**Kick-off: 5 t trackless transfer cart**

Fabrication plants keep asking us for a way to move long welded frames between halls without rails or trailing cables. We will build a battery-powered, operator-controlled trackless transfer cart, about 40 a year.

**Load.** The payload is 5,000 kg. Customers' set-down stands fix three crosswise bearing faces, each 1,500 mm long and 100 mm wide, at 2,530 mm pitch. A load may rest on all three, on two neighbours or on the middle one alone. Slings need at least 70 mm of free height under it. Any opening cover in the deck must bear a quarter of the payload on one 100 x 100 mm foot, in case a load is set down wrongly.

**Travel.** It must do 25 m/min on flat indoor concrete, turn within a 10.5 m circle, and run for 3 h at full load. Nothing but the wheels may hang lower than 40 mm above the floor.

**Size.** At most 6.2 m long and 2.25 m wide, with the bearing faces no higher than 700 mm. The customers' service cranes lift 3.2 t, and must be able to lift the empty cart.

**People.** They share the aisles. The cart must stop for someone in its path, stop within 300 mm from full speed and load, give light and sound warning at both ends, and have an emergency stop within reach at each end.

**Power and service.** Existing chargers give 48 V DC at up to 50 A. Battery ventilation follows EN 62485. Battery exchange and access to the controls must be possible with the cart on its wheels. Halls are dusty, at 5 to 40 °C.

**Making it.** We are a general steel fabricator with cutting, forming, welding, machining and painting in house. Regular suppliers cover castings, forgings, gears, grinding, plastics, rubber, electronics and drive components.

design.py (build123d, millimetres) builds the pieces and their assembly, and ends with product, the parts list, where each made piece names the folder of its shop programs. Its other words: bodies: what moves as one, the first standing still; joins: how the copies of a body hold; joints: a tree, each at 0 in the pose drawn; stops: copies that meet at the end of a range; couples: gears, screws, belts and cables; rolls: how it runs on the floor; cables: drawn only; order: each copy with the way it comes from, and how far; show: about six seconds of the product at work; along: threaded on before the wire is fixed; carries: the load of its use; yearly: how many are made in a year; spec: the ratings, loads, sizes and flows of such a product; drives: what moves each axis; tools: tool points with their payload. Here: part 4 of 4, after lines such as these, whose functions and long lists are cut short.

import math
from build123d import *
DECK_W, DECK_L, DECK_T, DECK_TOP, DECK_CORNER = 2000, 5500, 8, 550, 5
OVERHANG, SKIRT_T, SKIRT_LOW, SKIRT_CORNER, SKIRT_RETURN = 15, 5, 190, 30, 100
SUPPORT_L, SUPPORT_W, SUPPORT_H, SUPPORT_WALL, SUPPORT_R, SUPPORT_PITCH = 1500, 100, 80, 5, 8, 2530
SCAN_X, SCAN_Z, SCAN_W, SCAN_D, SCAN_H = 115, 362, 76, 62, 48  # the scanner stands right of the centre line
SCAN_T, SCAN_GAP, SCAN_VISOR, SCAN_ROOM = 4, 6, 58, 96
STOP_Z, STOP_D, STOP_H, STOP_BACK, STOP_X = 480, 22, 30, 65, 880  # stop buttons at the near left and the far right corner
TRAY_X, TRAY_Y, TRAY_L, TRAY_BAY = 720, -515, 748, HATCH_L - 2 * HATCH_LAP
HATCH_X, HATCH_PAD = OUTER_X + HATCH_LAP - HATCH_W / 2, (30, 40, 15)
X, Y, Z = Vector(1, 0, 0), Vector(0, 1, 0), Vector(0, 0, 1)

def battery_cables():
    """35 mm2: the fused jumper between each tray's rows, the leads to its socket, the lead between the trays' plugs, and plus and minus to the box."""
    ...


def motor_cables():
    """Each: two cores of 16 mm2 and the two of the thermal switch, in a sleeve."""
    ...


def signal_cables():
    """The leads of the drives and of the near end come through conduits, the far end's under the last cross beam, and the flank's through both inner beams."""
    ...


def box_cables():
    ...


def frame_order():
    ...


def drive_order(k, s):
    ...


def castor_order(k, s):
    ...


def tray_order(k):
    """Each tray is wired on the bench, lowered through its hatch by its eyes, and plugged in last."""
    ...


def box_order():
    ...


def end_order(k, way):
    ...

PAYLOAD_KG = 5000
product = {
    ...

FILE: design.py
    # 48 V rail: 24 cells, 250 Ah, with a fuse of 150 A in each tray and neither pole on the frame; 112 A rated, 206 A for seconds, about 35 A in travel.
    # 35 mm2 by each tray's plug (320 A) and the battery plug (250 A) to the isolator (250 A) and the fuse block; from there 125 A to the
    # contactor (250 A) and the motor controllers, and 63 A to the charging socket. The key switch precharges the controllers through the resistor.
    # Each motor: 56 A rated, from its controller (fuse 63 A) by 2 x 16 mm2 and two pins of 150 A. The limit of 103 A keeps the gearbox under
    # its rating, and falls to 56 A after 10 s; the motor's thermal switch stops its controller.
    # Each encoder: by a shielded cable to its motor controller, and on to the safety relay's motion monitor.
    # 24 V rail: control fuse, key switch and converter, 10 A; it feeds logic controller, receiver, safety relay and output board.
    # The scanners (0.2 A each) and the pendant take their plus from it through a fuse of 2 A, which guards their leads and the small plug's pins (5 A).
    # Each brake (1.25 A): an output of the board, fed through the safety relay, by 2 x 1 mm2; a diode and a suppressor of 33 V in series lie across it.
    # Each beacon (0.4 A): the board's third output, by 2 x 1 mm2.
    # The scanners' warning fields, receiver, selector and pendant socket: inputs of the logic controller, which gives both motor controllers their speed.
    # The safety relay drops the contactor, both controllers' enables and both brakes; it uses 26 of its 28 inputs.
    # Its stop chain: on two channels each, the box's stop button, each end skirt's two in series,
    # the charging pilot, and the stop contact of the receiver or of the pendant, whichever
    # the selector has chosen; and each brake's release switch, by a cable of its own, so that the cart can't be driven while a lever is pulled or latched.
    # The chain stays open until the button on the flank resets it, which it does only if the mirror contact shows the contactor open.
    # Both scanners' stop fields, on two channels each, lie outside that chain and are switched by the direction that the logic controller asks for on
    # two opposed pairs: the leading one counts in travel, both in a turn on the spot, and none at rest, when the brakes are on. The motion monitor
    # opens the chain if the wheels turn another way than asked, or turn the cart over a tenth faster than allowed.
    # A field's stop ends once the control has passed neutral, so the cart can back away.
    "cables": battery_cables() + motor_cables() + signal_cables() + box_cables(),
    # Bolts that have no lock nut or lock washer are set with threadlocker.
    "order": (frame_order() + drive_order(1, 1) + drive_order(2, -1) + castor_order(1, 1) + castor_order(2, -1) + box_order() + end_order(1, -Y)
              + end_order(2, Y) + tray_order(1) + tray_order(2)),
    "show": [{"move": {"roll": 1100}, "seconds": 2.7},
             {"move": {"roll": 850, "right swivel": 180, "left swivel": -180}, "seconds": 1.3},
             {"move": {"roll": 0}, "seconds": 2.1}],
    "spec": {"grams": 2750000, "size": [DECK_L + 2 * (SCAN_T + SCAN_GAP + SCAN_D - OVERHANG), DECK_W + STOP_H - OVERHANG, DECK_TOP + SUPPORT_H],
             "volts": 48, "watts": 4400, "run_hours": 3,
             "loads": [{"on": "Hatch-1", "newtons": round(9.81 * PAYLOAD_KG / 4), "way": [0, 0, -1], "at": [HATCH_X, TRAY_Y, DECK_TOP]}]},
}
